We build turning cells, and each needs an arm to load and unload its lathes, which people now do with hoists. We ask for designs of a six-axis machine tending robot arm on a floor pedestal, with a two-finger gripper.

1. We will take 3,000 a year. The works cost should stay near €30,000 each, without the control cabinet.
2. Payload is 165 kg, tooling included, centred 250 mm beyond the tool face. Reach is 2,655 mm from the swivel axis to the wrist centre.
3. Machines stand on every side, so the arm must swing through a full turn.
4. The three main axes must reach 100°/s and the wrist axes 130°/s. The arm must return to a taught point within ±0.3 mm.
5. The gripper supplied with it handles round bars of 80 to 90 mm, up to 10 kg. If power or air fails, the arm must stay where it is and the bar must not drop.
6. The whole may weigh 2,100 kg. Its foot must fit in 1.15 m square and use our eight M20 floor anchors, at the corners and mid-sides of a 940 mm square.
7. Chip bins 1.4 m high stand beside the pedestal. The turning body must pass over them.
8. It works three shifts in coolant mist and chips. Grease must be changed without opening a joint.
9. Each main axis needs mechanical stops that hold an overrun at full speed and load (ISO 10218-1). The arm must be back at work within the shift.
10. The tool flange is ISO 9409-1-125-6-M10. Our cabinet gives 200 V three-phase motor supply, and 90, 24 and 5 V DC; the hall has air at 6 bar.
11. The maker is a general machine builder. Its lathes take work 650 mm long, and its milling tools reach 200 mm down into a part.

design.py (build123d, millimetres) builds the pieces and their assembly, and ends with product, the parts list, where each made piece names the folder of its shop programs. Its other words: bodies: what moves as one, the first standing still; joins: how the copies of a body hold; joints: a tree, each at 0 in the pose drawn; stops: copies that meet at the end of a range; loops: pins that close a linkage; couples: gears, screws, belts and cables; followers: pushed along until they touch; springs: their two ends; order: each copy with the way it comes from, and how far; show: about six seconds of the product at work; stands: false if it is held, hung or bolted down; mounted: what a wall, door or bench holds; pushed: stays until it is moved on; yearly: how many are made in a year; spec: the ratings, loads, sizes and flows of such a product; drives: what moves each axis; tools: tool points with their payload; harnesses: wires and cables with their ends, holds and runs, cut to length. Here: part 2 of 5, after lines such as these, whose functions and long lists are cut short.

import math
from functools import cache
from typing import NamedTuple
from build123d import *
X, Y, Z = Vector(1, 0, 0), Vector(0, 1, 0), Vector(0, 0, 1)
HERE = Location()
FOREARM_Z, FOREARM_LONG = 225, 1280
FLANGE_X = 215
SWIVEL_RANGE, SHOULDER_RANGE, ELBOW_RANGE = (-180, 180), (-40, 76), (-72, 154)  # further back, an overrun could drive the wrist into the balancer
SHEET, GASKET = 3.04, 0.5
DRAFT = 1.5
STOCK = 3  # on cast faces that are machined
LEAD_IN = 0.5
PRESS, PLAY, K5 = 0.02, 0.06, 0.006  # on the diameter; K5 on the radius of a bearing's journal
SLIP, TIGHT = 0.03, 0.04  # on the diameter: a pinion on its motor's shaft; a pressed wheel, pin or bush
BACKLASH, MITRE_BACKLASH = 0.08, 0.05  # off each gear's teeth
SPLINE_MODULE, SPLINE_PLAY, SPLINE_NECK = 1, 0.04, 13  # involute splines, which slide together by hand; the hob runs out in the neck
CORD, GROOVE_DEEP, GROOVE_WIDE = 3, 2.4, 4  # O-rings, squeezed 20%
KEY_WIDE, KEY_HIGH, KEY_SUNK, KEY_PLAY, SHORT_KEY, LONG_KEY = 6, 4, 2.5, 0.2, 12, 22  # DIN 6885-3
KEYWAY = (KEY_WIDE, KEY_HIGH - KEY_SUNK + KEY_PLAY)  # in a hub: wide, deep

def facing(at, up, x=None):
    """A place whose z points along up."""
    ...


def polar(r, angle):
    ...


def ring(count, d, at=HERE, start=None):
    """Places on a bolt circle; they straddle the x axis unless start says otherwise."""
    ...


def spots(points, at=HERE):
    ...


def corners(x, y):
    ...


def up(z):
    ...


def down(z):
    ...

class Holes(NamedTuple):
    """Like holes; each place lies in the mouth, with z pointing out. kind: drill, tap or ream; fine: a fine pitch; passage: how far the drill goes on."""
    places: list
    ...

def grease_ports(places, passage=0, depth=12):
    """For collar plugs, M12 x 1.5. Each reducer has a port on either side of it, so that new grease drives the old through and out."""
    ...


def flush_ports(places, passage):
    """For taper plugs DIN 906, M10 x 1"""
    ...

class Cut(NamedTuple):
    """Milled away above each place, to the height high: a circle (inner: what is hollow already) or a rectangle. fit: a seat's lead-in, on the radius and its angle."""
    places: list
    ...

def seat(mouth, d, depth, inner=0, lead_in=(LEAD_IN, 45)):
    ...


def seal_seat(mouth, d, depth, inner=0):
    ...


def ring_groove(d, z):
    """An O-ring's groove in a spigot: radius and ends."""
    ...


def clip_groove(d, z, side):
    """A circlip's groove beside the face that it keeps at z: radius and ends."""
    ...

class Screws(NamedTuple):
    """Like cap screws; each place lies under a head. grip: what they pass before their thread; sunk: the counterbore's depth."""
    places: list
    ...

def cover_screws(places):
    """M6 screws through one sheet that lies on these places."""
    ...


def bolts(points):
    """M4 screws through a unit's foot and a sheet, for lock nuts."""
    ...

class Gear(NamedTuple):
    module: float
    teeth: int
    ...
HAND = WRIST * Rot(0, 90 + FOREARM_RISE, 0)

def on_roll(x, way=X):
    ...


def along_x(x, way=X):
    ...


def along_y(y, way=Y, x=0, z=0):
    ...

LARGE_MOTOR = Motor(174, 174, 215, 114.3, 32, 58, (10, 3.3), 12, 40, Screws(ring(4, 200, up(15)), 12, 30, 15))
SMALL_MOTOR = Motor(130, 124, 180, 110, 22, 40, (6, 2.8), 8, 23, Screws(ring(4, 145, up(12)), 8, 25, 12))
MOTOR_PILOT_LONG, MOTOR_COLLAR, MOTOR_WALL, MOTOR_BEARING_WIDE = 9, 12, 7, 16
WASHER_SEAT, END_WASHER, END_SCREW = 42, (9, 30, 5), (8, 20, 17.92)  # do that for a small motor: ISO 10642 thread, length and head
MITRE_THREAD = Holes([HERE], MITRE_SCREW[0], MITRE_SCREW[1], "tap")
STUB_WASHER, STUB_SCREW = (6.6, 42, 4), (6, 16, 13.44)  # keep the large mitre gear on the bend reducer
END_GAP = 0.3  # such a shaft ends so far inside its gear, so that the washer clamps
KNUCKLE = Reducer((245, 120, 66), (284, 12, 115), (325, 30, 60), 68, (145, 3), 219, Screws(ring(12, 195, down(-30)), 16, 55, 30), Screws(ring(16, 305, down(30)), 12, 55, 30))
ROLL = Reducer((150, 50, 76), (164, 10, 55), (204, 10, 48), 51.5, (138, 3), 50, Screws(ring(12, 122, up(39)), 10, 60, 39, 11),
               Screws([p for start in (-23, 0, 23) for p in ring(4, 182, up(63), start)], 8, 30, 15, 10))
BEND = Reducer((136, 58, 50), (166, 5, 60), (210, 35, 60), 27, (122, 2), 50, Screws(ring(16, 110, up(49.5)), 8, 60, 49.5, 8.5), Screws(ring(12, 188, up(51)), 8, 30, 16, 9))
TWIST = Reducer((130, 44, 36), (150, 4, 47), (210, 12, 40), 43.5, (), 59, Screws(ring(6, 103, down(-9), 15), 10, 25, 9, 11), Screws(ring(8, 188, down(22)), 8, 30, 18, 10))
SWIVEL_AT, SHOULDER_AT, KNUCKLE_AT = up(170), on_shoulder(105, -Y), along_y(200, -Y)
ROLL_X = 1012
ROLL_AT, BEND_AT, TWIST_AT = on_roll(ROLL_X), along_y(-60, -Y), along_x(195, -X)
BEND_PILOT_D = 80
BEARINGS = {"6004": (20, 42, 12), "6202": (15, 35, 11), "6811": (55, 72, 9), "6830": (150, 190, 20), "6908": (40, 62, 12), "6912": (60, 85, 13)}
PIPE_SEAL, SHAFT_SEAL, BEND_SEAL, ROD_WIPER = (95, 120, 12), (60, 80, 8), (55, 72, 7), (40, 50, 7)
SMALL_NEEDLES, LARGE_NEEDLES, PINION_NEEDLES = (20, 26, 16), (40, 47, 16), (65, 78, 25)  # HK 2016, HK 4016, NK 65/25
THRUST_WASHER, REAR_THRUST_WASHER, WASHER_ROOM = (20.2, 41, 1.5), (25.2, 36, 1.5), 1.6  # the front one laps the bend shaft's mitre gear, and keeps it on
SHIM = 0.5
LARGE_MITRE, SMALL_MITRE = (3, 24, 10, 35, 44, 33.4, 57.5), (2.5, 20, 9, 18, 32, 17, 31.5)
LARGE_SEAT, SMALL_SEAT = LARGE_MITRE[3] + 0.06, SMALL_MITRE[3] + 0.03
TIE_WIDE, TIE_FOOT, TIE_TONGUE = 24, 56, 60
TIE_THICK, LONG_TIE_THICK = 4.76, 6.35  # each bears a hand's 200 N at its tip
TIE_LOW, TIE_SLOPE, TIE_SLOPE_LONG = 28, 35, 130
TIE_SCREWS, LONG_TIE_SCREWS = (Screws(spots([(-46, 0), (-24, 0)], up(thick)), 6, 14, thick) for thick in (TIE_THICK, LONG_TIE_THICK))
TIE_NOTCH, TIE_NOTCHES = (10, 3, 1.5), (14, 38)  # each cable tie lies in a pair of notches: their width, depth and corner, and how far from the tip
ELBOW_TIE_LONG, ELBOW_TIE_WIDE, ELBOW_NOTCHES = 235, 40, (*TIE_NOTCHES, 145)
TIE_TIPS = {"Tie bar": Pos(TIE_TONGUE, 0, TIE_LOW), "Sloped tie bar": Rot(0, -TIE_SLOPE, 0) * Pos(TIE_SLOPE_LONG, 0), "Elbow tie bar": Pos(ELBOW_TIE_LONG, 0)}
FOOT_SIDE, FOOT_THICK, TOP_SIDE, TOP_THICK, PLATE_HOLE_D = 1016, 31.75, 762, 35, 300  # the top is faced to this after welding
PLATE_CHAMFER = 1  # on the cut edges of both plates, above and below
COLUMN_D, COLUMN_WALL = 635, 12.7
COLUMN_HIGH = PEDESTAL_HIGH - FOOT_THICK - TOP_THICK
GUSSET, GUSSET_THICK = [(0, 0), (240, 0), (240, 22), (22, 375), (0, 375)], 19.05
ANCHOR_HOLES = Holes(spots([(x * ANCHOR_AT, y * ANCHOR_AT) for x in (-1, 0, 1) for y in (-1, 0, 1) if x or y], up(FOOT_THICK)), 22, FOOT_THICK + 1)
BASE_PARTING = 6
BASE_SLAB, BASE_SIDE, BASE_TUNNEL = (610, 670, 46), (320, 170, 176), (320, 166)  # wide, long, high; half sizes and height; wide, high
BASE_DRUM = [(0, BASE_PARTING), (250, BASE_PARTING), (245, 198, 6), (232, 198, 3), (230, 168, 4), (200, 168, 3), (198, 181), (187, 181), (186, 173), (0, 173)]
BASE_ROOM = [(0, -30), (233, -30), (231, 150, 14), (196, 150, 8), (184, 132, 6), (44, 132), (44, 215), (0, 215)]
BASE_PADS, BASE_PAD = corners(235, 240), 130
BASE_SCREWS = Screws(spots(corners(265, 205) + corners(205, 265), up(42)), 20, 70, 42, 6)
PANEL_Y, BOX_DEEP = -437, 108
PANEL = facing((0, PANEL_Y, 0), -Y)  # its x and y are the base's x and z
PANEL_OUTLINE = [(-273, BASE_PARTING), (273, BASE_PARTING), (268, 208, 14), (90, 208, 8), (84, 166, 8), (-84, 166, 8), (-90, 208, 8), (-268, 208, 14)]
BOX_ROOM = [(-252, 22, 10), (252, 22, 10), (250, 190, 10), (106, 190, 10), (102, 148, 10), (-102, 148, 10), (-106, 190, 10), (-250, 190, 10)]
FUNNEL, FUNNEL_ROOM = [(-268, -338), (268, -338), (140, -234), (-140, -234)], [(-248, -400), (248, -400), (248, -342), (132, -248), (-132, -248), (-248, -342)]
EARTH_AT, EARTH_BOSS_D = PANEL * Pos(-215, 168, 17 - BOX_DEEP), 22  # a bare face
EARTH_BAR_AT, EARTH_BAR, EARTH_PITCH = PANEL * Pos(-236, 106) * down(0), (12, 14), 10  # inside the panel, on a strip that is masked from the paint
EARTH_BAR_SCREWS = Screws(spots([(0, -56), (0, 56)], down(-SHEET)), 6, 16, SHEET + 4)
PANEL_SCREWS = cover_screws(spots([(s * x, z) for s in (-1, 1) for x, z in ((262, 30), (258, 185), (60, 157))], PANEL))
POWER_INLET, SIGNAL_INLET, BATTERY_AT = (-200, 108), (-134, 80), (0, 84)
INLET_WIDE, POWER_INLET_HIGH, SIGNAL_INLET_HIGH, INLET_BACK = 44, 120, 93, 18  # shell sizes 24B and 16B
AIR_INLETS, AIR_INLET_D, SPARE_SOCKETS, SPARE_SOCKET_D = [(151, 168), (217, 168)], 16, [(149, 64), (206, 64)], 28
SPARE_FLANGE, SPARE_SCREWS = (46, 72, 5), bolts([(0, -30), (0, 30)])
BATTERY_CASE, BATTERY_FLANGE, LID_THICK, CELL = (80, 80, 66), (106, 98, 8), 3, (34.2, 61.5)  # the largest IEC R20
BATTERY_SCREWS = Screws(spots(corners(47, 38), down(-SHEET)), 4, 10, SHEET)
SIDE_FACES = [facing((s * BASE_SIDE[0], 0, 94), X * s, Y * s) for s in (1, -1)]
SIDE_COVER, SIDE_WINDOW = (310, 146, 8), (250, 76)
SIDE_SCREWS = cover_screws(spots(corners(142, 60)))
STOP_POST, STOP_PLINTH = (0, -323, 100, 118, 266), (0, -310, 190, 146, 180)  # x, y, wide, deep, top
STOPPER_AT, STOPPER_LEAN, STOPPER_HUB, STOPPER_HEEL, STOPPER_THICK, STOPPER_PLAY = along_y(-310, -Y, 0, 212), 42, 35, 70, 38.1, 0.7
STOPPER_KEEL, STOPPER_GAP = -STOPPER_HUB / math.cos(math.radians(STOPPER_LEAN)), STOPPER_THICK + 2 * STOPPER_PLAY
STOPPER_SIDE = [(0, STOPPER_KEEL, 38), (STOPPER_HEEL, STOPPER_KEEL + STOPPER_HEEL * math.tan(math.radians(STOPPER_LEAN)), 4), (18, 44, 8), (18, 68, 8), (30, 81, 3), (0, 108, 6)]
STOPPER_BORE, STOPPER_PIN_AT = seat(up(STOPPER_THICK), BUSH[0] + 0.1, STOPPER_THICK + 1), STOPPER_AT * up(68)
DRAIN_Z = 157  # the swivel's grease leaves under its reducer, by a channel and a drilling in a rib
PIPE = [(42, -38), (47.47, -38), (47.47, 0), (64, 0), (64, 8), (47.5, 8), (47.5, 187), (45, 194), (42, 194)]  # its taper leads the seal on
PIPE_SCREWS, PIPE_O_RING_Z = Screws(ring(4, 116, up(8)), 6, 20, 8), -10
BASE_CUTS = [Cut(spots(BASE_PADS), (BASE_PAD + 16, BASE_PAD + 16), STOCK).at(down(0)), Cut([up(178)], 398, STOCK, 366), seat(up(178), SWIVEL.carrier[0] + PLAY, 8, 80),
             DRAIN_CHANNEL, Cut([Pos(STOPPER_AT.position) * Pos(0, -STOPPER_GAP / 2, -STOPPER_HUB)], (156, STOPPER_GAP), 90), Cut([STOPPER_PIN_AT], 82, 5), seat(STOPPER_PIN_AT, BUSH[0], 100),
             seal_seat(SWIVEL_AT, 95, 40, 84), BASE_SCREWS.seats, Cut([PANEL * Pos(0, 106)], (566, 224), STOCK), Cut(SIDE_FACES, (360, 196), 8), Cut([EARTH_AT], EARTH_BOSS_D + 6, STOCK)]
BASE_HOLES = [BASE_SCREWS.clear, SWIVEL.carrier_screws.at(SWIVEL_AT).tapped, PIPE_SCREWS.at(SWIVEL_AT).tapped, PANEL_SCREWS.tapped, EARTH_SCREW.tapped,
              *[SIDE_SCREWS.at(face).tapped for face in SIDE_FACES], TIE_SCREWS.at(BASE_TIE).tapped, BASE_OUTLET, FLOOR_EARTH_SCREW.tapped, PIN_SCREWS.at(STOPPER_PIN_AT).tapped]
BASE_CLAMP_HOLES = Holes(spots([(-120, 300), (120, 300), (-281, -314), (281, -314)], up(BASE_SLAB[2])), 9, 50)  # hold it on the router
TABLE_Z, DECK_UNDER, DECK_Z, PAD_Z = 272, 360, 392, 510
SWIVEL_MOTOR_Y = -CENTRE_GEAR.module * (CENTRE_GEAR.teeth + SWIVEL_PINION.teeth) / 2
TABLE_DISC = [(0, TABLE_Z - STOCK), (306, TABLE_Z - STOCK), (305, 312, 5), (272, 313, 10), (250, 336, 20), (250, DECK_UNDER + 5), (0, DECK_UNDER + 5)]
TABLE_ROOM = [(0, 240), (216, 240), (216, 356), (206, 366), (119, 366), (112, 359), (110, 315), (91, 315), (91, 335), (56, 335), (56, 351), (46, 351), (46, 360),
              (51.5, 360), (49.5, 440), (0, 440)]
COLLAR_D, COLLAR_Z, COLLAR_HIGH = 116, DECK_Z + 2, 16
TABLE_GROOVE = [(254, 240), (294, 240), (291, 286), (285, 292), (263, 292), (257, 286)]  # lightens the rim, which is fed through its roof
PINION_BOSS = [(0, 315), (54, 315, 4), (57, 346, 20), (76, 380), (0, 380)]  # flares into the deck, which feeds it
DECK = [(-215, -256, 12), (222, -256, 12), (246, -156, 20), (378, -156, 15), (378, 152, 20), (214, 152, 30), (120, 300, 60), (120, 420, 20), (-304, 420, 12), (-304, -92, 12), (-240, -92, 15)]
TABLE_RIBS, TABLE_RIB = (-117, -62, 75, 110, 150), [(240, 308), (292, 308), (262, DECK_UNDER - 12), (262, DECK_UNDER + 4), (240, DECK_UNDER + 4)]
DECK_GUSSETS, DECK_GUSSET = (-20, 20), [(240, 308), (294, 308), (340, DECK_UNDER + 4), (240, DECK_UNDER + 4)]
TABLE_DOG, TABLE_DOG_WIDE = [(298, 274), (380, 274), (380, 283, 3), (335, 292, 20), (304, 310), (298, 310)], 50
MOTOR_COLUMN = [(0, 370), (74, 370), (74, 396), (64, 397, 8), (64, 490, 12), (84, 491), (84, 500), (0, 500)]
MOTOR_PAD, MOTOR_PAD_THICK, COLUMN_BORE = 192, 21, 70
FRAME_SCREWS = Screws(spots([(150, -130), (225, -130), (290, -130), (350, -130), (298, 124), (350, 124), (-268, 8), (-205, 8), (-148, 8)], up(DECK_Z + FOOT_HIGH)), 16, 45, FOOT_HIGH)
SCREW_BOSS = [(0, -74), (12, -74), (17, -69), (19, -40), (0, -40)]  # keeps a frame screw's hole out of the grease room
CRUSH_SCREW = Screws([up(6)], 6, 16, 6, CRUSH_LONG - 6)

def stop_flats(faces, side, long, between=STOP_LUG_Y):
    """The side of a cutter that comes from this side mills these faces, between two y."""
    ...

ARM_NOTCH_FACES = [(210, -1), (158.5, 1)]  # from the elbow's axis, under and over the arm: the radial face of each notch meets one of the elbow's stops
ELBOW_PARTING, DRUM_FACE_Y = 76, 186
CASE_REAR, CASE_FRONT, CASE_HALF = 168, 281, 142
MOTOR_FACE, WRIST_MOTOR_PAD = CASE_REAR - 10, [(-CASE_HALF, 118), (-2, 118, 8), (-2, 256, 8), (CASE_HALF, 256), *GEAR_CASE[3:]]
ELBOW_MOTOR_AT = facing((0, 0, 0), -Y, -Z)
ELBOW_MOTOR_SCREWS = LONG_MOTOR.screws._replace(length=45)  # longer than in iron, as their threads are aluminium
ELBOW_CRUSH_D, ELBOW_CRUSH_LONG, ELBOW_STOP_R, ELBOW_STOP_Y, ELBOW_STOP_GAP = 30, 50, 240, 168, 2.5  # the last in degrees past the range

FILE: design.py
ELBOW_CRUSH_SCREW = CRUSH_SCREW._replace(sunk=ELBOW_CRUSH_LONG - CRUSH_SCREW.grip)
ELBOW_STOP_FACES = [Rot(0, -angle, 0) * facing((ELBOW_STOP_R, ELBOW_STOP_Y, 0), Z * side) for angle, side in ARM_NOTCH_FACES]  # on the arm; z points into it
ELBOW_STOPS = [Rot(0, end + math.copysign(ELBOW_STOP_GAP, end) - 90, 0) * face * up(-ELBOW_CRUSH_LONG) for end, face in zip(ELBOW_RANGE, ELBOW_STOP_FACES)]
# One lug joins the drum to the gear case's wall. The other stands on a wider foot on the drum, and leaves the cutter its way to the motors' pad
CASE_LUG = [(168, 91), (241, 110, 4), (228, 188, 20), (186, 188, 20), (136, 138)]
DRUM_LUG = [(38, 190), (37, 259, 4), (88, 259, 24), (142, 136), (110, 150)]
DRUM_LUG_FOOT = [(12, 196), (22, 211, 4), (39, 211, 4), (39, 242, 4), (98, 242, 12), (144, 136), (110, 148)]
DRUM_LUG_Y, DRUM_LUG_FOOT_Y, ELBOW_SEAT_Y = CASE_HALF + 5, 118, (149, DRUM_FACE_Y - 1)
WRIST_MODULE, WRIST_PINION_TEETH, WHEEL_WIDE, CLIP_LAND = 2.5, 24, 14, 5


class Train(NamedTuple):
    """One of the wrist's drives: the wheel's teeth, rear face, and hub diameter and length; the motor's bearing from the shafts and the way of its sockets;
    the shaft's bore, diameter, front end and number of splines. z = 0 at the wheel's rear face."""
    teeth: int
    x: float
    hub: tuple
    angle: float
    sockets: Vector
    bore: float
    d: float
    end: float
    splines: int

    @property
    def motor_at(self):
        y, z = polar(WRIST_MODULE * (WRIST_PINION_TEETH + self.teeth) / 2, self.angle)
        return facing((MOTOR_FACE, y, FOREARM_Z + z), -X, self.sockets)

    @property
    def wheel(self):
        return Gear(WRIST_MODULE, self.teeth, 0, WHEEL_WIDE)

    @property
    def pinion(self):
        return Gear(WRIST_MODULE, WRIST_PINION_TEETH, self.x - MOTOR_FACE, self.x - MOTOR_FACE + WHEEL_WIDE)

    @property
    def spline(self):
        """A hollow shaft's goes on behind its wheel, for a circlip."""
        return Gear(SPLINE_MODULE, self.splines, -CLIP_LAND if self.bore else END_GAP, self.hub[1] - SPLINE_NECK)

    @property
    def clip(self):
        return round(2 * self.spline.tip)

    @property
    def wheel_blank(self):
        r, (hub, long) = self.spline.root + 0.3, self.hub
        return [(r, 0), (self.wheel.tip, 0), (self.wheel.tip, WHEEL_WIDE), (hub / 2, WHEEL_WIDE), (hub / 2, long), (r, long)]

    @property
    def pinion_blank(self):
        r, recess, gear = SMALL_MOTOR.shaft / 2, END_WASHER[1] / 2 + 0.5, self.pinion
        return [(r, MOTOR_COLLAR), (21, MOTOR_COLLAR), (21, gear.start), (gear.tip, gear.start), (gear.tip, gear.end),
                *[(recess, gear.end), (recess, WASHER_SEAT)] * (gear.end > WASHER_SEAT), (r, WASHER_SEAT)]

    @property
    def long(self):
        return self.end - self.x


class Shaft(NamedTuple):
    """One length of a drive shaft. splines: hobbed; grooves: radius and ends; seats: ground bores for needle bearings, diameter and ends; keys: their seats."""
    profile: list
    splines: list = []
    grooves: list = []
    seats: list = []
    keys: list = []
    holes: list = []


def key_seat(d, z, long=SHORT_KEY):
    return Cut([facing((d / 2 - KEY_SUNK, 0, z), X, Z)], (long, KEY_WIDE), KEY_SUNK, corner=KEY_WIDE / 2)


def spline_neck(spline, start):
    return spline.root - 0.05, start, start + SPLINE_NECK


def shaft_joint(train):
    """The tail's socket and the front length's spigot, with a vee for the weld. A shaft is two lengths, as the lathe takes 650"""
    bore, r, z, (wall, long, vee) = train.bore / 2, train.d / 2, round(train.long / 2, -1), SHAFT_JOINT
    return ([(r, z - vee), (r - vee, z), (r - wall, z), (r - wall, z - long - 0.5), (bore, z - long - 0.5)],
            [(bore, z - long), (r - wall - SLIP / 2, z - long), (r - wall - SLIP / 2, z), (r - vee, z), (r, z + vee)])


def roll_shaft(train):
    """Splined at both ends; a 20 degree taper leads it through its seals (DIN 3760)."""
    rear, bore, r, shoulder, (socket, spigot) = train.spline, train.bore / 2, train.d / 2, train.hub[1], shaft_joint(train)
    front, mouth = rear._replace(start=train.long - 40, end=train.long), LARGE_NEEDLES[1] / 2 + 0.1
    neck, clip = front.start - SPLINE_NECK, shoulder + BEARINGS["6912"][2]
    return (Shaft([(mouth, rear.start), (rear.tip, rear.start), (rear.tip, shoulder), (r + K5, shoulder), (r + K5, clip + 0.5), (r, clip + 1), *socket, (bore, LARGE_NEEDLES_Z), (mouth, LARGE_NEEDLES_Z - 2)],
                  [rear], [clip_groove(train.clip, 0, -1), spline_neck(rear, rear.end), clip_groove(train.d, clip, 1)],
                  [(LARGE_NEEDLES[1] - PRESS, LARGE_NEEDLES_Z - 2, LARGE_NEEDLES_Z + LARGE_NEEDLES[2])]),
            Shaft([*spigot, (r, neck - 5.5), (front.tip, neck), (front.tip, front.end), (bore, front.end)], [front], [spline_neck(front, neck)]))


def bend_shaft(train):
    """Its needle seats are N6. The front one is ground while a master ring squeezes it as the mitre gear will."""
    rear, bore, r, shoulder, (socket, spigot) = train.spline, train.bore / 2, train.d / 2, train.hub[1], shaft_joint(train)
    step, stub, mouth = FOREARM_LONG - LARGE_MITRE[6] - SHIM - train.x, LARGE_SEAT / 2, SMALL_NEEDLES[1] / 2
    clip, needle_seat = step - SLEEVE_LONG, SMALL_NEEDLES[1] - PRESS
    return (Shaft([(mouth + 0.2, rear.start), (rear.tip, rear.start), (rear.tip, shoulder), (r, shoulder + 3), *socket, (bore, SMALL_NEEDLES_Z[0]), (mouth + 0.2, SMALL_NEEDLES_Z[0] - 2)],
                  [rear], [clip_groove(train.clip, 0, -1), spline_neck(rear, rear.end)], [(needle_seat, SMALL_NEEDLES_Z[0] - 2, SMALL_NEEDLES_Z[1] + SMALL_NEEDLES[2])]),
            Shaft([*spigot, (r, clip - 1), (r + K5, clip - 0.5), (r + K5, step), (stub, step), (stub, train.long), (needle_seat / 2, train.long), (needle_seat / 2, step), (bore, step - 2)],
                  grooves=[clip_groove(train.d, clip, -1)], seats=[(needle_seat, SMALL_NEEDLES_Z[2], step)], keys=[key_seat(2 * stub, (step + train.long) / 2, LONG_KEY)]))


def twist_shaft(train):
    rear, r, shoulder, (socket, spigot) = train.spline, train.d / 2, train.hub[1], shaft_joint(train)
    step, stub, end = FOREARM_LONG - SMALL_MITRE[6] - train.x, SMALL_SEAT / 2, train.long
    return (Shaft([(0, rear.start), (rear.tip, rear.start), (rear.tip, shoulder), (r, shoulder + 2), *socket], [rear], [spline_neck(rear, rear.end)], holes=[MITRE_THREAD.at(down(rear.start))]),
            Shaft([*spigot, (r, step), (stub, step), (stub, end), (0, end)], keys=[key_seat(2 * stub, (step + end) / 2)], holes=[MITRE_THREAD.at(up(end))]))


SHAFT_JOINT = (3, 10, 2)  # the socket's wall, the spigot's length, the vee's depth
ROOT_BEARING_X, SLEEVE_LONG = CASE_FRONT - 8, 152
ROLL_TRAIN = Train(76, 228, (68, 45), 54, -Z, 46, 60, 1056, 54)
TWIST_TRAIN = Train(40, 186, (25, 26), 209, -Y, 0, 20, FOREARM_LONG - SMALL_MITRE[5] - END_GAP, 17)
BEND_TRAIN = Train(70, TWIST_TRAIN.x + WHEEL_WIDE + WASHER_ROOM + CLIP_LAND, (45, 30), 124.5, -Y, 25, 40, FOREARM_LONG - SMALL_MITRE[6] - WASHER_ROOM, 36)
TRAINS = (ROLL_TRAIN, BEND_TRAIN, TWIST_TRAIN)
# Four bearings carry the twist shaft. Its longest span, 760, whirls above 4200 rpm; it turns 2210 rpm at most.
LARGE_NEEDLES_Z, SMALL_NEEDLES_Z = 64, (8, 129, BEND_TRAIN.long - 150, BEND_TRAIN.long - SMALL_NEEDLES[2] - LEAD_IN)
(ROLL_TAIL, ROLL_SHAFT), (BEND_TAIL, BEND_SHAFT), (TWIST_TAIL, TWIST_SHAFT) = roll_shaft(ROLL_TRAIN), bend_shaft(BEND_TRAIN), twist_shaft(TWIST_TRAIN)
FOREARM_PILOT_D, FOREARM_RING = 196, (197, CORD)
ROOT_FLANGE, ROOT_WASHER = 28.5, (13, 24, 2.5)
# These and the elbow reducer's case screws go two diameters into T6 aluminium. They are tightened to 100 N m: 45 kN each, and 146 MPa under a washer.
FOREARM_SCREWS = Screws(ring(8, 240, on_roll(CASE_FRONT + ROOT_FLANGE + ROOT_WASHER[2])), 12, 55, ROOT_FLANGE + ROOT_WASHER[2])
FOREARM_THREADS = FOREARM_SCREWS.tapped._replace(passage=30)  # the drill stops short of the grease room
ELBOW_TIE_AT = facing((CASE_REAR - STOCK, 110, 222), -X, Y)
GEAR_CASE_PORTS, DRUM_PORT = grease_ports([along_y(-CASE_HALF, -Y, 214, z) for z in (290, 160)], depth=20), grease_ports([along_y(0, -Y, -128, -48)], 54)
OUTLET_AT, GLAND_BORE, CABLE_WINDOW = facing((CASE_FRONT, -108, 25), X), 14.2, [(-112, -10, 20), (-10, -10, 20), (-10, 80, 20), (-112, 80, 20)]
SPARE_OUTLET = grease_ports([OUTLET_AT * Pos(0, -34)], depth=24)  # for a second air line, plugged
ELBOW_CUTS = [Cut([along_y(DRUM_FACE_Y)], 424, STOCK, 316), Cut([along_y(140)], 333, 46, 268), seal_seat(along_y(140), KNUCKLE.body[0] + PLAY, 42, 268),
              Cut([along_y(0, -Y, -22)], (256, 210), STOCK), seal_seat(ELBOW_MOTOR_AT, LARGE_MOTOR.pilot + PLAY, 10, 96),
              Cut([facing((CASE_FRONT, 0, 145), X)], (304, 530), STOCK), Cut([on_roll(CASE_FRONT - GROOVE_DEEP)], FOREARM_PILOT_D + 2 * GROOVE_WIDE, GROOVE_DEEP, 165),
              seat(on_roll(CASE_FRONT - GROOVE_DEEP), FOREARM_PILOT_D + 2 * PLAY, 35, 180),
              Cut([facing((MOTOR_FACE, -4, 328), -X)], (296, 164), STOCK), Cut([facing((MOTOR_FACE, -76, 190), -X)], (156, 156), STOCK),
              *[seal_seat(t.motor_at, SMALL_MOTOR.pilot + PLAY, 10, 92) for t in TRAINS], stop_flats(ELBOW_STOPS, Y, 58, ELBOW_SEAT_Y)]
ELBOW_HOLES = [KNUCKLE.case_screws.at(KNUCKLE_AT).tapped, ELBOW_MOTOR_SCREWS.at(ELBOW_MOTOR_AT).tapped, FOREARM_THREADS, *[SMALL_MOTOR.screws.at(t.motor_at).tapped for t in TRAINS],
               LONG_TIE_SCREWS.at(ELBOW_TIE_AT).tapped, GEAR_CASE_PORTS, DRUM_PORT, Holes([OUTLET_AT], 20, 24, "tap", 1.5), SPARE_OUTLET, *[ELBOW_CRUSH_SCREW.at(at).tapped for at in ELBOW_STOPS],
               Holes([along_y(-CASE_HALF, -Y, x, z) for x, z in ((198, 62), (262, 58), (198, -54), (262, -58), (176, 30), (176, -18))], 6, 8, "tap")]

# ---------------------------------------------------------------- Forearm
FOREARM_FRONT = ROLL_X + 8
# The rows: x, height of the middle, diameter
FOREARM_BELL = [(0, CASE_FRONT - 11), (145, CASE_FRONT - 11), (145, 322, 16), (96, 352, 30), (86, 400), (0, 400)]
BELL_Z = 238
FOREARM_ROWS = [(330, 243, 182), (440, 246, 174), (560, 246, 172), (680, 246, 172), (800, 245, 172), (880, 240, 178), (950, 227, 202)]
FOREARM_HEAD = [(0, 925), (88, 925), (105, 945, 14), (105, FOREARM_FRONT + STOCK), (0, FOREARM_FRONT + STOCK)]
FOREARM_ROOM = [(0, 309), (72, 309, 8), (70, 420), (70, 860), (62, 972, 14), (0, 972)]
FRONT_ROOM = [(0, 860), (48, 860), (66, 930, 30), (66, 975, 14), (0, 975)]  # about the roll axis: it cores out the underside of the head
ROOT_ROOM = [(0, 308), (98, 308, 8), (52, 372), (0, 372)]  # about the roll axis, like the screws' pockets
FOREARM_ROOM_Z, FOREARM_CORE_D = 245, 68
TRAY_AT, TRAY, TRAY_LIP = Pos(595, 0, 340), (320, 140), 40
TRAY_PADS_X = (-130, 140)
TRAY_PADS = spots([(x, 0) for x in TRAY_PADS_X], TRAY_AT)
TRAY_SCREWS = cover_screws(spots([(x, y) for x in TRAY_PADS_X for y in (-18, 18)]))
IO_BOX_AT, IO_BOX = Pos(8, 0, SHEET), (88, 80, 108)
VALVE_AT, VALVE = Pos(98, -44, SHEET), (64, 26, 34)
TRAY_TIE = Pos(170, 44, SHEET)
IO_SCREWS, VALVE_SCREWS = bolts([(0, -48), (0, 48)]), bolts([(-10, -18), (10, 18)])
TRAY_TIE_SCREWS = TIE_SCREWS._replace(length=16, grip=TIE_THICK + SHEET)
FOREARM_INLET = grease_ports([along_y(-105, -Y, 975, FOREARM_Z)])
FOREARM_PASSAGE = Holes([FOREARM_INLET.places[0] * Pos(-2, 0) * Rot(0, -22, 0)], 6, 68)  # leads past the front seal
SHAFT_SEALS_X = (CASE_FRONT + 10, ROLL_X - 27)
RETAINER_AT, RETAINER, RETAINER_SCREWS = on_roll(ROOT_BEARING_X, -X), (79, 120), Screws(ring(4, 104, up(SHEET)), 6, 16, SHEET)  # keeps the roll shaft's bearing in
RETAINER_NIP = 0.1  # the outer ring stands so far proud, and is clamped: its aluminium seat lets go when warm
ROOT_FACE = RETAINER_AT * up(-RETAINER_NIP)
FOREARM_CUTS = ([Cut([ROOT_FACE], 344, STOCK, 56), Cut([on_roll(CASE_FRONT, -X)], 344, 8, FOREARM_PILOT_D), seat(ROOT_FACE, BEARINGS["6912"][1] - PRESS, BEARINGS["6912"][2] - RETAINER_NIP, 58),
                 seal_seat(RETAINER_AT * up(-BEARINGS["6912"][2]), SHAFT_SEAL[1], 13, 58)],
                [Cut([on_roll(FOREARM_FRONT)], 228, STOCK, 56), seat(on_roll(FOREARM_FRONT), ROLL.carrier[0] + PLAY, 8, 56), Cut([on_roll(ROLL_X - 19)], 92, 19, 52),
                 seal_seat(on_roll(ROLL_X - 19), SHAFT_SEAL[1], SHAFT_SEAL[2], 54)],
                [Cut(TRAY_PADS, (60, 90), 5),
                 Cut([on_roll(CASE_FRONT + ROOT_FLANGE + 24) * Rot(0, 0, 90 * k) * facing((98, y, 0), X, Z) for k in range(4) for y in (-46, 46)], (48, 40), 62, corner=7)])
FOREARM_HOLES = [ROLL.carrier_screws.at(ROLL_AT).tapped, TRAY_SCREWS.at(TRAY_AT).tapped, RETAINER_SCREWS.at(ROOT_FACE).tapped, FOREARM_PASSAGE, FOREARM_INLET]

# ---------------------------------------------------------------- Wrist body
WRIST_REAR, HEAD_R, HEAD_HALF = -220, 66, 60
WRIST_NECK = [(0, WRIST_REAR - STOCK), (101, WRIST_REAR - STOCK), (101, -198, 2), (78, -195, 4), (51, -172, 24), (51, -20), (0, -20)]
WRIST_HEAD = [(0, -HEAD_HALF - STOCK), (HEAD_R, -HEAD_HALF - STOCK), (HEAD_R, HEAD_HALF + STOCK), (0, HEAD_HALF + STOCK)]
NECK_ROOM = [(0, -260), (39, -260), (39, -150), (41, -146), (41, 0), (0, 0)]
HEAD_ROOM = [(0, -95), (37, -95), (37, -52), (44, -48), (44, 38, 6), (28, 38), (28, 95), (0, 95)]
HEAD_BEARING_Y = HEAD_HALF - BEND_SEAL[2] - BEARINGS["6811"][2]
SLEEVE_X, SLEEVE_SEAT = -204, (BEARINGS["6908"][1] - PRESS) / 2
SLEEVE_FRONT = SLEEVE_LONG - 6
SLEEVE = [(SLEEVE_SEAT, -6), (54, -6), (54, 0), (41.98, 0), (41.98, 50), (38, 54), (38, SLEEVE_FRONT), (SLEEVE_SEAT, SLEEVE_FRONT), (SLEEVE_SEAT, SLEEVE_FRONT - 12), (28, SLEEVE_FRONT - 12),
          (28, 6), (SLEEVE_SEAT, 6)]
SLEEVE_SCREWS = Screws(ring(4, 97, down(-6)), 5, 16, 6)
WRIST_CUTS = [Cut([along_x(WRIST_REAR, -X)], 220, STOCK, 68), seal_seat(along_x(WRIST_REAR, -X), ROLL.body[0] + PLAY, 8, 68), Cut([along_x(SLEEVE_X, -X)], 112, 8, 68), seat(along_x(SLEEVE_X, -X), 84, 58, 68),
              Cut([BEND_AT], 150, STOCK, 64), seat(BEND_AT, BEND_PILOT_D + PLAY, 13, 64), Cut([along_y(HEAD_HALF)], 150, STOCK, 46), seal_seat(along_y(HEAD_HALF), BEARINGS["6811"][1] - PRESS, HEAD_HALF - HEAD_BEARING_Y, 46),
              Cut([along_y(HEAD_BEARING_Y - 8)], 66, 8, 46)]
WRIST_SCREWS = ROLL.case_screws.at(along_x(ROLL_X - FOREARM_LONG))
WRIST_PORTS = flush_ports([facing(side * HEAD_R, side) for side in (Z, -Z)], 24)
ROLL_OUTLET = flush_ports([Rot(-45, 0, 0) * Pos(-191.6, 0, 74) * Rot(0, 49.5, 0)], 27)  # ahead of the roll reducer
WRIST_HOLES = [WRIST_SCREWS.clear, SLEEVE_SCREWS.at(along_x(SLEEVE_X)).tapped, BEND.carrier_screws.at(BEND_AT).tapped, WRIST_PORTS, ROLL_OUTLET]
INPUT_STUBS = {"bend": (LARGE_SEAT, LARGE_MITRE[5] + END_GAP - HEAD_HALF, -2), "twist": (SMALL_SEAT, 53, 68)}  # on their reducers: diameter, from, to
INPUT_KEYS = {axis: key_seat(d, (start + end) / 2, long) for (axis, (d, start, end)), long in zip(INPUT_STUBS.items(), (LONG_KEY, SHORT_KEY))}
INPUT_THREADS = {"bend": Holes([down(INPUT_STUBS["bend"][1])], *STUB_SCREW[:2], "tap"), "twist": MITRE_THREAD.at(up(INPUT_STUBS["twist"][2]))}

# ---------------------------------------------------------------- Hand: x toward the tool
HAND_FACE, LEG_INNER, RING_OUTER, LEG_FLOOR, LEG_OUTER = 155, 63, -95, 80, 108
LEG_GEAR = Gear(2.5, 22, 5, 19)
LEG_STEP = LEG_GEAR.module * LEG_GEAR.teeth
HAND_CONE = [(0, 109), (60, 109), (103, 139, 5), (104, HAND_FACE + STOCK), (0, HAND_FACE + STOCK)]
LEG_EDGE, RING_LEG_BLEND = 8, [(0, -110), (150, -110), (150, 70, 60), (102, 140), (102, HAND_FACE), (0, HAND_FACE)]  # the ring's leg runs into the cone's rim
RING_LEG = [(HAND_FACE + STOCK, -72), (HAND_FACE + STOCK, 72), (40, 103, 100), (-103, 103, 102), (-103, -103, 102), (40, -103, 100)]
GEAR_LEG = [(HAND_FACE + STOCK, -70), (HAND_FACE + STOCK, 70), (-60, 58, 56), (-60, -58, 56)]
CROSS_BOSS_R, CROSS_ROOM_R = 35.5, 29
CARTRIDGES = [along_y(LEG_FLOOR, Y, x) for x in (0, 2 * LEG_STEP)]
# The cartridge slides in the hand and in the wrist's bearing, and its own bearings' outer rings slide in it.
CARTRIDGE_SEAT, CARTRIDGE_R, CARTRIDGE_RING_Z = (BEARINGS["6004"][1] + 0.01) / 2, (BEND_SEAL[0] - 0.02) / 2, -11
CARTRIDGE = [(CARTRIDGE_SEAT, -48), (25.5, -48), (CARTRIDGE_R, -42.5), (CARTRIDGE_R, 0), (38.5, 0), (38.5, 5), (CARTRIDGE_SEAT, 5), (CARTRIDGE_SEAT, -7), (18.5, -7), (18.5, -36), (CARTRIDGE_SEAT, -36)]
CARTRIDGE_SCREWS = Screws(ring(4, 68, up(5)), 4, 12, 5)  # they pass the leg gear
CROSS_SHAFT = [(0, END_GAP - 63), (SMALL_SEAT / 2, END_GAP - 63), (SMALL_SEAT / 2, -48), (10 + K5, -48), (10 + K5, -36), (12, -36), (12, -7), (10 + K5, -7), (10 + K5, 24), (0, 24)]
CROSS_KEYS = [key_seat(SMALL_SEAT, -55.5), key_seat(20, 15)]
CROSS_THREAD = MITRE_THREAD.at(down(CROSS_SHAFT[0][1]))
LEG_GEAR_BLANK = [(10 - PRESS / 2, 0), (13.4, 0), (13.4, 5), (LEG_GEAR.tip, 5), (LEG_GEAR.tip, 19), (10 - PRESS / 2, 19)]
IDLER_BLANK = [(15, 5), (LEG_GEAR.tip, 5), (LEG_GEAR.tip, 19), (17.5 - PRESS / 2, 19), (17.5 - PRESS / 2, 8), (15, 8)]
IDLER_AT = along_y(LEG_FLOOR, Y, LEG_STEP)
IDLER_PIN = [(0, -16), (8 + TIGHT / 2, -16), (8 + TIGHT / 2, 0), (10, 0), (10, 13), (7.495, 13), (7.495, 27), (0, 27)]
IDLER_CLIP_Z = IDLER_PIN[4][1] + BEARINGS["6202"][2]
IDLER_GROOVE = clip_groove(BEARINGS["6202"][0], IDLER_CLIP_Z, 1)
LEG_COVER = [(HAND_FACE - 1, -66, 6), (HAND_FACE - 1, 66, 6), (-57, 56, 54), (-57, -56, 54)]
LEG_AT, LEG_POCKET = along_y(LEG_OUTER), Cut([IDLER_AT], (2 * LEG_STEP + 78, 78), LEG_OUTER - LEG_FLOOR, corner=38.5)
LEG_SCREWS = Screws(spots([(-49, 0), (0, 50), (0, -50), (62, 52), (62, -52), (112, 55), (112, -55), (147, 28), (147, -28)], up(GASKET + SHEET)), 6, 12, GASKET + SHEET)
BEND_COVER = [(69, 0), (93, 0), (93, 20), (88, 25), (0, 25), (0, 14), (69, 14)]
BEND_OUTLET = flush_ports([up(25)], 17)._replace(depth=14)
BEND_COVER_SCREWS, BEND_COVER_RING = Screws(ring(6, 158, up(19), 0), 5, 30, 19, 6), (142, 2)
HAND_CUTS = [Cut([along_x(HAND_FACE)], 280, STOCK, 48), seal_seat(along_x(HAND_FACE), TWIST.body[0] + PLAY, 8, 48),
             Cut([along_y(RING_OUTER, -Y)], 232, STOCK, 150), seal_seat(along_y(RING_OUTER, -Y), BEND.body[0] + PLAY, 33, 150),
             Cut([along_y(LEG_OUTER, Y, 48)], (240, 160), STOCK), LEG_POCKET,
             seal_seat(CARTRIDGES[0], 2 * CARTRIDGE_R + SLIP, 18), seal_seat(CARTRIDGES[1], 2 * CARTRIDGE_R + SLIP, 52)]
LEG_PORTS = flush_ports([facing((30, 94, s * 63), Z * s) for s in (1, -1)], 25)

CONE_PORTS = flush_ports([Pos(123, 0, s * 80) * Rot(0, s * 35 - 90, 0) for s in (1, -1)], 33)
TWIST_OUTLET = flush_ports([facing((TWIST.flange[0] / 2, 0, 20), X)], 40)  # in the twist reducer's case, behind its lip seal
HAND_HOLES = [TWIST.case_screws.at(TWIST_AT).tapped, BEND.case_screws.at(BEND_AT).tapped, *[CARTRIDGE_SCREWS.at(at).tapped for at in CARTRIDGES],
              LEG_SCREWS.at(LEG_AT).tapped, Holes([IDLER_AT], 16, 18, "ream"), LEG_PORTS, CONE_PORTS]

# ---------------------------------------------------------------- Tool flange (ISO 9409-1-125-6-M10) and gripper: z = 0 on the tool face
TOOL = HAND * facing((FLANGE_X, 0, 0), X, Z)
TOOL_FLANGE = [(65.01, -23), (80, -23), (80, 0), (40, 0), (40, -20), (65.01, -20)]
TOOL_SCREWS = Screws(ring(6, 125, up(15)), 10, 30, 15, 10)
TOOL_DOWEL = Pos(62.5, 0)
ADAPTER = [(30, -6), (39.97, -6), (39.97, 0), (77, 0), (77, 25), (34.9, 25), (34.9, 31), (30, 31)]
EXTENSION_D, EXTENSION_WALL, EXTENSION_Z = 90, 10, (25, 305)
GRIPPER_PLATE = [(30, -6), (34.9, -6), (34.9, 0), (77, 0), (77, 25), (30, 25)]
GRIPPER_Z, GRIPPER = 330, (140, 72, 112)
GRIPPER_SCREWS = Screws(spots(corners(58, 24), down(-16)), 8, 30, 16, 9)
JAW_X, JAW, JAW_STROKE = 44, (48, 36, 16), 16
FINGER, FINGER_THICK = [(-22, 0), (38, 0), (38, 124, 6), (30, 139, 3), (6, 139, 2), (6, 126), (13, 114, 7), (6, 102), (6, 14, 7), (-22, 14, 2)], 38
FINGER_SCREWS = Screws(spots([(-11, -9), (-11, 9)], up(14)), 8, 25, 14)
DISTRIBUTOR_AT, DISTRIBUTOR = facing((EXTENSION_D / 2 - 2, 0, 125), X, Z), (110, 24, 36)
DISTRIBUTOR_SCREWS = Screws(spots([(-62, 0), (62, 0)], up(4)), 4, 12, 4)
CLIP_AT = facing((0, 2 - EXTENSION_D / 2, 240), -Y, Vector(2, 0, 1).normalized())
CLIP_BORE, CLIP_LIFT, CLIP_WIDE, CLIP_SCREWS = 21.6, 15, 14, Screws(spots([(0, -20), (0, 20)], up(4)), 4, 12, 4)
HOLDING_VALVE_AT, HOLDING_VALVE, HOLDING_SCREWS = along_y(-GRIPPER[1] / 2, -Y, 31, 30), (52, 26, 16), Screws(spots([(0, -20), (0, 20)], up(4)), 4, 12, 4)
EXTENSION_FLATS = [Cut([DISTRIBUTOR_AT], (150, 60), 2), Cut([facing(CLIP_AT.position, -Y, Z)], (64, 60), 2)]
EXTENSION_HOLES = [DISTRIBUTOR_SCREWS.at(DISTRIBUTOR_AT).tapped, CLIP_SCREWS.at(CLIP_AT).tapped._replace(depth=12)]


# ================================================================ Sketches and features
def outline(points):
    """A face through (x, y) or (x, y, radius) corners."""
    marks = []
    for before, here, after in zip(points[-1:] + points[:-1], points, points[1:] + points[:1]):
        p, a, b = Vector(*here[:2]), Vector(*before[:2]), Vector(*after[:2])
        half = math.radians((a - p).get_angle(b - p)) / 2
        marks.append([p, (a - p).normalized(), (b - p).normalized(), half, here[2] / math.tan(half) if len(here) > 2 else 0])
    for m, n in zip(marks, marks[1:] + marks[:1]):
        if (share := (n[0] - m[0]).length / max(m[4] + n[4], 1e-9)) < 1:
            m[4], n[4] = m[4] * share, n[4] * share
    edges = []
    for (p, a, b, half, t), (q, c, _, _, s) in zip(marks, marks[1:] + marks[:1]):
        if t > 1e-4:
            r = t * math.tan(half)
            edges.append(Edge.make_three_point_arc(p + a * t, p + (a + b).normalized() * (r / math.sin(half) - r), p + b * t))
        if (p + b * t - q - c * s).length > 1e-4:
            edges.append(Edge.make_line(p + b * t, q + c * s))
    face = Face(Wire(edges))
    return face if face.normal_at().Z > 0 else outline(points[::-1])


def oblong(wide, high, r=0):
    return outline([(*p, r) for p in corners(wide / 2, high / 2)])


def disc(d):
    return Face(Wire.make_circle(d / 2))


def hexagon(flats):
    return outline([polar(flats / math.sqrt(3), 60 * k) for k in range(6)])


def octagon_points(side, diagonal, r):
    a, b = side / 2, diagonal / math.sqrt(2) - side / 2
    return [(x, y, r) for x, y in ((a, -b), (a, b), (b, a), (-b, a), (-a, b), (-a, -b), (-b, -a), (b, -a))]


def octagon(side, diagonal, r):
    return outline(octagon_points(side, diagonal, r))


def band(inner_d, outer_d, start, end):
    return [(inner_d / 2, start), (outer_d / 2, start), (outer_d / 2, end), (inner_d / 2, end)]


def broken(profile, size=LEAD_IN):
    """A turned profile with its square outer edges chamfered."""
    out = []
    for a, p, b in zip(profile[-1:] + profile[:-1], profile, profile[1:] + profile[:1]):
        u, v = (Vector(*p) - Vector(*a)).normalized(), (Vector(*b) - Vector(*p)).normalized()
        out += [(p[0] - u.X * size, p[1] - u.Y * size), (p[0] + v.X * size, p[1] + v.Y * size)] if p[0] and u.cross(v).Z > 0.98 else [p]
    return out


def spun(profile, at=HERE):
    """The solid of an (r, z) profile about the z of at."""
    return at * Solid.revolve(Plane.XZ * outline(profile), 360, Axis.Z)


def turn(profile, at=HERE, mode=Mode.ADD):
    revolve(at * (Plane.XZ * outline(profile)), Axis.Z.located(at), mode=mode)


def drafted(face, at, high, edge=0, draft=DRAFT):
    """A face drawn up from at with draft, its top edge rounded."""
    solid = Solid.extrude_taper(face, (0, 0, high), draft)
    return at * (solid.fillet(edge, solid.faces().sort_by(Axis.Z)[-1].edges()) if edge else solid)


def side_block(points, start, end, edge=0, draft=DRAFT):
    """An (x, z) outline drawn from y = start to y = end with draft."""
    if end < start:
        return drafted(outline(points), along_y(start, -Y), start - end, edge, draft)
    return drafted(outline([(p[0], -p[1], *p[2:]) for p in points]), along_y(start), end - start, edge, draft)


def parted_block(points, low, parting, high, edge=0, draft=1):
    """An (x, z) outline drawn both ways from the parting."""
    return side_block(points, parting, low, edge, draft).fuse(side_block(points, parting, high, edge, draft))


def box_points(x0, x1, z0, z1, r=0):
    return [(x0, z0, r), (x1, z0, r), (x1, z1, r), (x0, z1, r)]


def mill(*cuts):
    tools = []
    for cut in cuts:
        if isinstance(cut.size, tuple):
            tool = Solid.extrude(oblong(*cut.size, cut.corner), (0, 0, cut.high + 1))
        elif cut.fit:
            r, (wide, angle) = cut.size / 2, cut.fit
            tool = spun([(0, 0), (r, 0), (r, cut.high - wide / math.tan(math.radians(angle))), (r + wide, cut.high), (r + wide, cut.high + 1), (0, cut.high + 1)])
        else:
            tool = spun(band(cut.inner, cut.size, 0, cut.high + 1))
        tools += [place * tool for place in cut.places]
    if tools:
        add(tools, mode=Mode.SUBTRACT)


def drill(*groups):
    tools = []
    for holes in groups:
        r, (pilot, deep) = holes.d / 2, holes.pilot
        after = {"tap": [(r, -holes.depth), (pilot / 2, -holes.depth)], "ream": [(r, -deep)], "drill": []}[holes.kind]
        tool = spun([(0, STOCK), (r, STOCK), *after, (pilot / 2, -deep), (0, -deep - 0.3 * pilot)])
        tools += [place * tool for place in holes.places]
    add(tools, mode=Mode.SUBTRACT)


def flank(module, teeth, backlash):
    """(radius, half the tooth's angle) from root to tip of a 20 degree involute."""
    r = module * teeth / 2
    base, root, tip = r * math.cos(math.radians(20)), r - 1.25 * module, r + module
    involute = lambda q: math.tan(a := math.acos(min(1, base / q))) - a
    low = max(base, root)
    radii = [root] * (low > root) + [low + (tip - low) * k / 4 for k in range(5)]
    return [(q, math.degrees((math.pi * module / 2 - backlash) / (2 * r) + involute(r) - involute(q))) for q in radii]


def gear_outline(gear, backlash=BACKLASH):
    """A tooth stands on +x."""
    side, step, edges = flank(gear.module, gear.teeth, backlash), 360 / gear.teeth, []
    for k in range(gear.teeth):
        rise, fall = ([polar(q, k * step + s * a) for q, a in side] for s in (-1, 1))
        for points in (rise, fall):
            edges += [Edge.make_line(*points[:2])] * (len(points) > 5) + [Edge.make_three_point_arc(*points[-5::2])]
        edges += [Edge.make_line(rise[-1], fall[-1]), Edge.make_line(fall[0], polar(side[0][0], (k + 1) * step - side[0][1]))]
    return Wire.combine(edges)[0]


def hob(gear, start=None):
    gaps = Face(Wire.make_circle(gear.tip + 2), [gear_outline(gear)])
    start = gear.start if start is None else start
    extrude(up(start) * gaps, gear.end - start, dir=Z, mode=Mode.SUBTRACT)


def spline_points(spline):
    """The broach for a hub that slides on a spline."""
    side = flank(spline.module, spline.teeth, -SPLINE_PLAY)
    side.append((spline.tip + 0.15, side[-1][1]))
    return [polar(q, 360 * k / spline.teeth + s * a) for k in range(spline.teeth) for s in (-1, 1) for q, a in side[::-s]]


def broach(spline, start, end):
    extrude(up(start) * Face(Wire.make_polygon(spline_points(spline))), end - start, dir=Z, mode=Mode.SUBTRACT)


def key_block(d, start, end, keyway=KEYWAY, mode=Mode.SUBTRACT):
    """A keyway on the +x side of a bore, or the key for it that stands on a shaft."""
    wide, deep = keyway
    extrude(Pos(d / 2 + deep - KEY_PLAY * (mode == Mode.ADD) - 2.5, 0, start) * oblong(5, wide), end - start, mode=mode)


def groove(r, start, end):
    turn(band(2 * r, 2 * r + 20, start, end), mode=Mode.SUBTRACT)


def face_groove(bore, cord, at=HERE):
    """For an O-ring in a face that looks toward the -z of at."""
    middle, wide = bore + cord, GROOVE_WIDE * cord / CORD
    turn(band(middle - wide, middle + wide, -1, GROOVE_DEEP * cord / CORD), at, Mode.SUBTRACT)


def make_turned(profile, *screws, grooves=(), holes=()):
    """A turned piece, with the holes of the screws that pass it."""
    with BuildPart() as piece:
        turn(broken(profile))
        for sizes in grooves:
            groove(*sizes)
        for group in screws:
            mill(*[group.seats] * bool(group.sunk))
            drill(group.clear)
        for group in holes:
            drill(group)
    return piece.part


def make_plate(face, at, *holes, thick=SHEET):
    with BuildPart() as plate:
        extrude(at * face, thick)
        drill(*holes)
    return plate.part


def bend_radius(thick):
    return round(1.45 * thick)


def strip(path, thick=SHEET):
    """The edge of a bent strip whose underside runs through path."""
    points = [Vector(*p) for p in path]
    ways = [(b - a).normalized() for a, b in zip(points, points[1:])]
    under, over = [], []
    for p, u, v in zip(points, ways[:1] + ways, ways + ways[-1:]):
        q, bend = p + Z.cross(u + v) * (thick / (1 + u.dot(v))), u.cross(v).Z
        under.append((p.X, p.Y, bend_radius(thick) + thick * (bend > 0)) if abs(bend) > 1e-6 else (p.X, p.Y))
        over.append((q.X, q.Y, bend_radius(thick) + thick * (bend < 0)) if abs(bend) > 1e-6 else (q.X, q.Y))
    return outline(under + over[::-1])


# ================================================================ Pedestal
def foot_flat():
    return (oblong(FOOT_SIDE, FOOT_SIDE, 8) - disc(PLATE_HOLE_D)).face()


def top_flat():
    return (oblong(TOP_SIDE, TOP_SIDE, 25) - disc(PLATE_HOLE_D)).face()


def make_foot_plate():
    with BuildPart() as plate:
        extrude(foot_flat(), FOOT_THICK)
        chamfer(plate.edges().filter_by(Plane.XY), PLATE_CHAMFER)
        drill(ANCHOR_HOLES)
    return plate.part


def make_column():
    with BuildPart() as column:
        turn(band(COLUMN_D - 2 * COLUMN_WALL, COLUMN_D, 0, COLUMN_HIGH))
    return column.part


def make_gusset():
    return make_plate(outline(GUSSET), HERE, thick=GUSSET_THICK)


TOP_HOLES = BASE_SCREWS.tapped._replace(depth=TOP_THICK + 6)


def make_top_plate():
    with BuildPart() as plate:
        extrude(top_flat(), -TOP_THICK)
        chamfer(plate.edges().filter_by(Plane.XY), PLATE_CHAMFER)
        drill(TOP_HOLES)
    return plate.part


# ================================================================ Base
@cache
def base_skin():
    floor = up(BASE_PARTING)
    with BuildPart() as skin:
        add(drafted(oblong(*BASE_SLAB[:2], 24), floor, BASE_SLAB[2] - BASE_PARTING, 5))
        turn(BASE_DRUM)
        add(drafted(oblong(2 * BASE_SIDE[0] + 11, 2 * BASE_SIDE[1], 14), floor, BASE_SIDE[2] - BASE_PARTING, 8, 1.2))
        add(drafted(oblong(BASE_TUNNEL[0], 200, 12), floor * Pos(0, -260), BASE_TUNNEL[1] - BASE_PARTING, 6))
        add(drafted(outline(FUNNEL), floor, BASE_TUNNEL[1] - 1 - BASE_PARTING, 6))
        box = extrude(PANEL * up(STOCK) * outline(PANEL_OUTLINE), -2 * BOX_DEEP, mode=Mode.PRIVATE)
        add(box & drafted(oblong(BASE_SLAB[0], 2 * BOX_DEEP + 16), floor * Pos(0, PANEL_Y), STOP_POST[4]))
        for x, y, wide, deep, top in (STOP_PLINTH, STOP_POST):
            add(drafted(oblong(wide, deep, 8), Pos(x, y, BASE_TUNNEL[1] - 5), top - BASE_TUNNEL[1] + 5, 3))
        slot = Pos(0, STOPPER_AT.position.Y - STOPPER_GAP / 2) * down(STOP_POST[4])
        add(drafted(oblong(STOP_PLINTH[2], STOPPER_GAP - 2 * STOCK), slot, STOP_POST[4] - STOP_PLINTH[4]), mode=Mode.SUBTRACT)
        add([drafted(oblong(BASE_PAD, BASE_PAD, 20), at * down(BASE_PARTING), BASE_PARTING + STOCK, draft=5) for at in spots(BASE_PADS)])
    return skin.part


@cache
def base_room():
    with BuildPart() as room:
        turn(BASE_ROOM)
        extrude(PANEL * up(20) * outline(BOX_ROOM), -BOX_DEEP - 6)
        extrude(PANEL * Pos(0, 82, -40) * oblong(BASE_TUNNEL[0] - 40, 116, 14), -224)
        extrude(up(26) * outline(FUNNEL_ROOM), 120)
        extrude(Pos(0, 205, DRAIN_Z) * oblong(28, 80), -15, mode=Mode.SUBTRACT)
        extrude(EARTH_AT * disc(EARTH_BOSS_D), STOCK, both=True, mode=Mode.SUBTRACT)
        for face in SIDE_FACES:
            extrude(face * up(20) * oblong(*SIDE_WINDOW, 14), -50)
            extrude(face * up(-18) * oblong(2 * BASE_SIDE[1] - 40, 136, 16), -52)
            extrude(face * Pos(0, -14, -60) * oblong(2 * BASE_SIDE[1] - 44, 100, 16), -110)
    return room.part


def make_base():
    with BuildPart() as base:
        add(base_skin())
        add(base_room(), mode=Mode.SUBTRACT)
        mill(*BASE_CUTS)
        drill(BASE_CLAMP_HOLES, *BASE_HOLES)
    return base.part


def inlet_screws(high):
    return bolts(corners(INLET_WIDE / 2 - 6, high / 2 + 5))


INLETS = [(PANEL * Pos(*at, SHEET), high) for at, high in ((POWER_INLET, POWER_INLET_HIGH), (SIGNAL_INLET, SIGNAL_INLET_HIGH))]
BATTERY = PANEL * Pos(*BATTERY_AT, SHEET)
SPARES = spots(SPARE_SOCKETS, PANEL * up(SHEET))
PANEL_HOLES = [PANEL_SCREWS.clear, EARTH_BAR_SCREWS.at(EARTH_BAR_AT).clear, BATTERY_SCREWS.at(BATTERY).clear, *[inlet_screws(high).at(at).clear for at, high in INLETS],
               *[SPARE_SCREWS.at(at).clear for at in SPARES]]


def panel_flat():
    windows = [Pos(*POWER_INLET) * oblong(INLET_WIDE - 8, POWER_INLET_HIGH - 8, 2), Pos(*SIGNAL_INLET) * oblong(INLET_WIDE - 8, SIGNAL_INLET_HIGH - 8, 2),
               Pos(*BATTERY_AT) * oblong(BATTERY_CASE[0] + 1, BATTERY_CASE[1] + 1, 4), *[Pos(*at) * disc(AIR_INLET_D + 0.4) for at in AIR_INLETS],
               *[Pos(*at) * disc(SPARE_SOCKET_D + 0.4) for at in SPARE_SOCKETS]]
    return (outline(PANEL_OUTLINE) - windows).face()


def make_connector_panel():
    return make_plate(panel_flat(), PANEL, *PANEL_HOLES)


def make_side_cover():
    return make_plate(oblong(*SIDE_COVER), HERE, SIDE_SCREWS.clear)


def make_cable_pipe():
    with BuildPart() as pipe:
        turn(broken(PIPE))
        groove(*ring_groove(PIPE_SEAL[0], PIPE_O_RING_Z))
        drill(PIPE_SCREWS.clear)
    return pipe.part


def stopper_flat():
    return outline(STOPPER_SIDE + [(-x, y, r) for x, y, r in STOPPER_SIDE[-2:0:-1]])


def make_stopper():
    with BuildPart() as stopper:
        extrude(stopper_flat(), STOPPER_THICK)
        mill(STOPPER_BORE)
    return stopper.part


def tie_path(high):
    return [(-TIE_FOOT, 0), (0, 0), (0, high), (TIE_TONGUE, high)] if high else [(-TIE_FOOT, 0), (0, 0), polar(TIE_SLOPE_LONG, TIE_SLOPE)]


def notched_edge(tip, y, notches=TIE_NOTCHES):
    """The corners of the notches in a bar's edge, from the tip backward."""
    wide, deep, r = TIE_NOTCH
    floor = y - math.copysign(deep, y)
    return [p for x in (tip - back for back in notches) for p in ((x + wide / 2, y), (x + wide / 2, floor, r), (x - wide / 2, floor, r), (x - wide / 2, y))]


def strip_flat(start, tip, wide, notches=TIE_NOTCHES):
    near, far = (notched_edge(tip, s * wide / 2, notches) for s in (-1, 1))
    return outline([(start, -wide / 2), *near[::-1], (tip, -wide / 2), (tip, wide / 2), *far, (start, wide / 2)])


def make_tie_bar(high=TIE_LOW, screws=TIE_SCREWS, tip=TIE_TIPS["Tie bar"]):
    notches = outline(box_points(-TIE_TONGUE, 0, -TIE_WIDE / 2, TIE_WIDE / 2)) - strip_flat(-TIE_TONGUE, 0, TIE_WIDE)
    with BuildPart() as bar:
        extrude(Plane.XZ * strip(tie_path(high), screws.grip), TIE_WIDE / 2, both=True)
        extrude([tip * notch for notch in notches.faces()], screws.grip + 1, both=True, mode=Mode.SUBTRACT)
        drill(screws.clear)
    return bar.part


def make_sloped_tie_bar():
    return make_tie_bar(0, LONG_TIE_SCREWS, TIE_TIPS["Sloped tie bar"])


def elbow_tie_flat():
    return strip_flat(-TIE_FOOT, ELBOW_TIE_LONG, ELBOW_TIE_WIDE, ELBOW_NOTCHES)


def make_elbow_tie_bar():
    return make_plate(elbow_tie_flat(), HERE, LONG_TIE_SCREWS.clear, thick=LONG_TIE_THICK)


# ================================================================ Turret
@cache
def table_skin():
    column = Pos(0, SWIVEL_MOTOR_Y)
    with BuildPart() as skin:
        turn(TABLE_DISC)
        add(drafted(outline(DECK), up(DECK_UNDER), DECK_Z + 2 - DECK_UNDER, 4))
        for angle in TABLE_RIBS:
            extrude(Rot(0, 0, angle) * (Plane.XZ * outline(TABLE_RIB)), 10, both=True)
        extrude(Plane.XZ * outline(TABLE_DOG), TABLE_DOG_WIDE / 2, both=True)
        for angle in DECK_GUSSETS:
            extrude(Rot(0, 0, angle) * (Plane.XZ * outline(DECK_GUSSET)), 10, both=True)
        add(drafted(disc(COLLAR_D + 2 * STOCK), up(COLLAR_Z - 1), COLLAR_HIGH + 1))
        turn(MOTOR_COLUMN, column)
        extrude(column * up(PAD_Z + STOCK) * oblong(MOTOR_PAD, MOTOR_PAD, 16), -MOTOR_PAD_THICK - STOCK)
        extrude(column * (Plane.XZ * outline([(50, 385), (120, 385), (92, 495), (50, 495)])), 9, both=True)
    return skin.part


@cache
def table_room():
    column = Pos(0, SWIVEL_MOTOR_Y)
    with BuildPart() as room:
        turn(TABLE_GROOVE)
        extrude(along_x(0) * Pos(0, TABLE_Z) * oblong(2 * TABLE_DOG_WIDE, 80), TABLE_DOG[0][0], mode=Mode.SUBTRACT)  # the rim is solid behind the dog
        turn(TABLE_ROOM)
        turn(PINION_BOSS, column, Mode.SUBTRACT)
        turn([(0, 300), (COLUMN_BORE / 2, 300), (COLUMN_BORE / 2, 361), (46, 369), (46, 545), (0, 545)], column)
        for at in FRAME_SCREWS.places:
            turn(SCREW_BOSS, at, Mode.SUBTRACT)
    return room.part
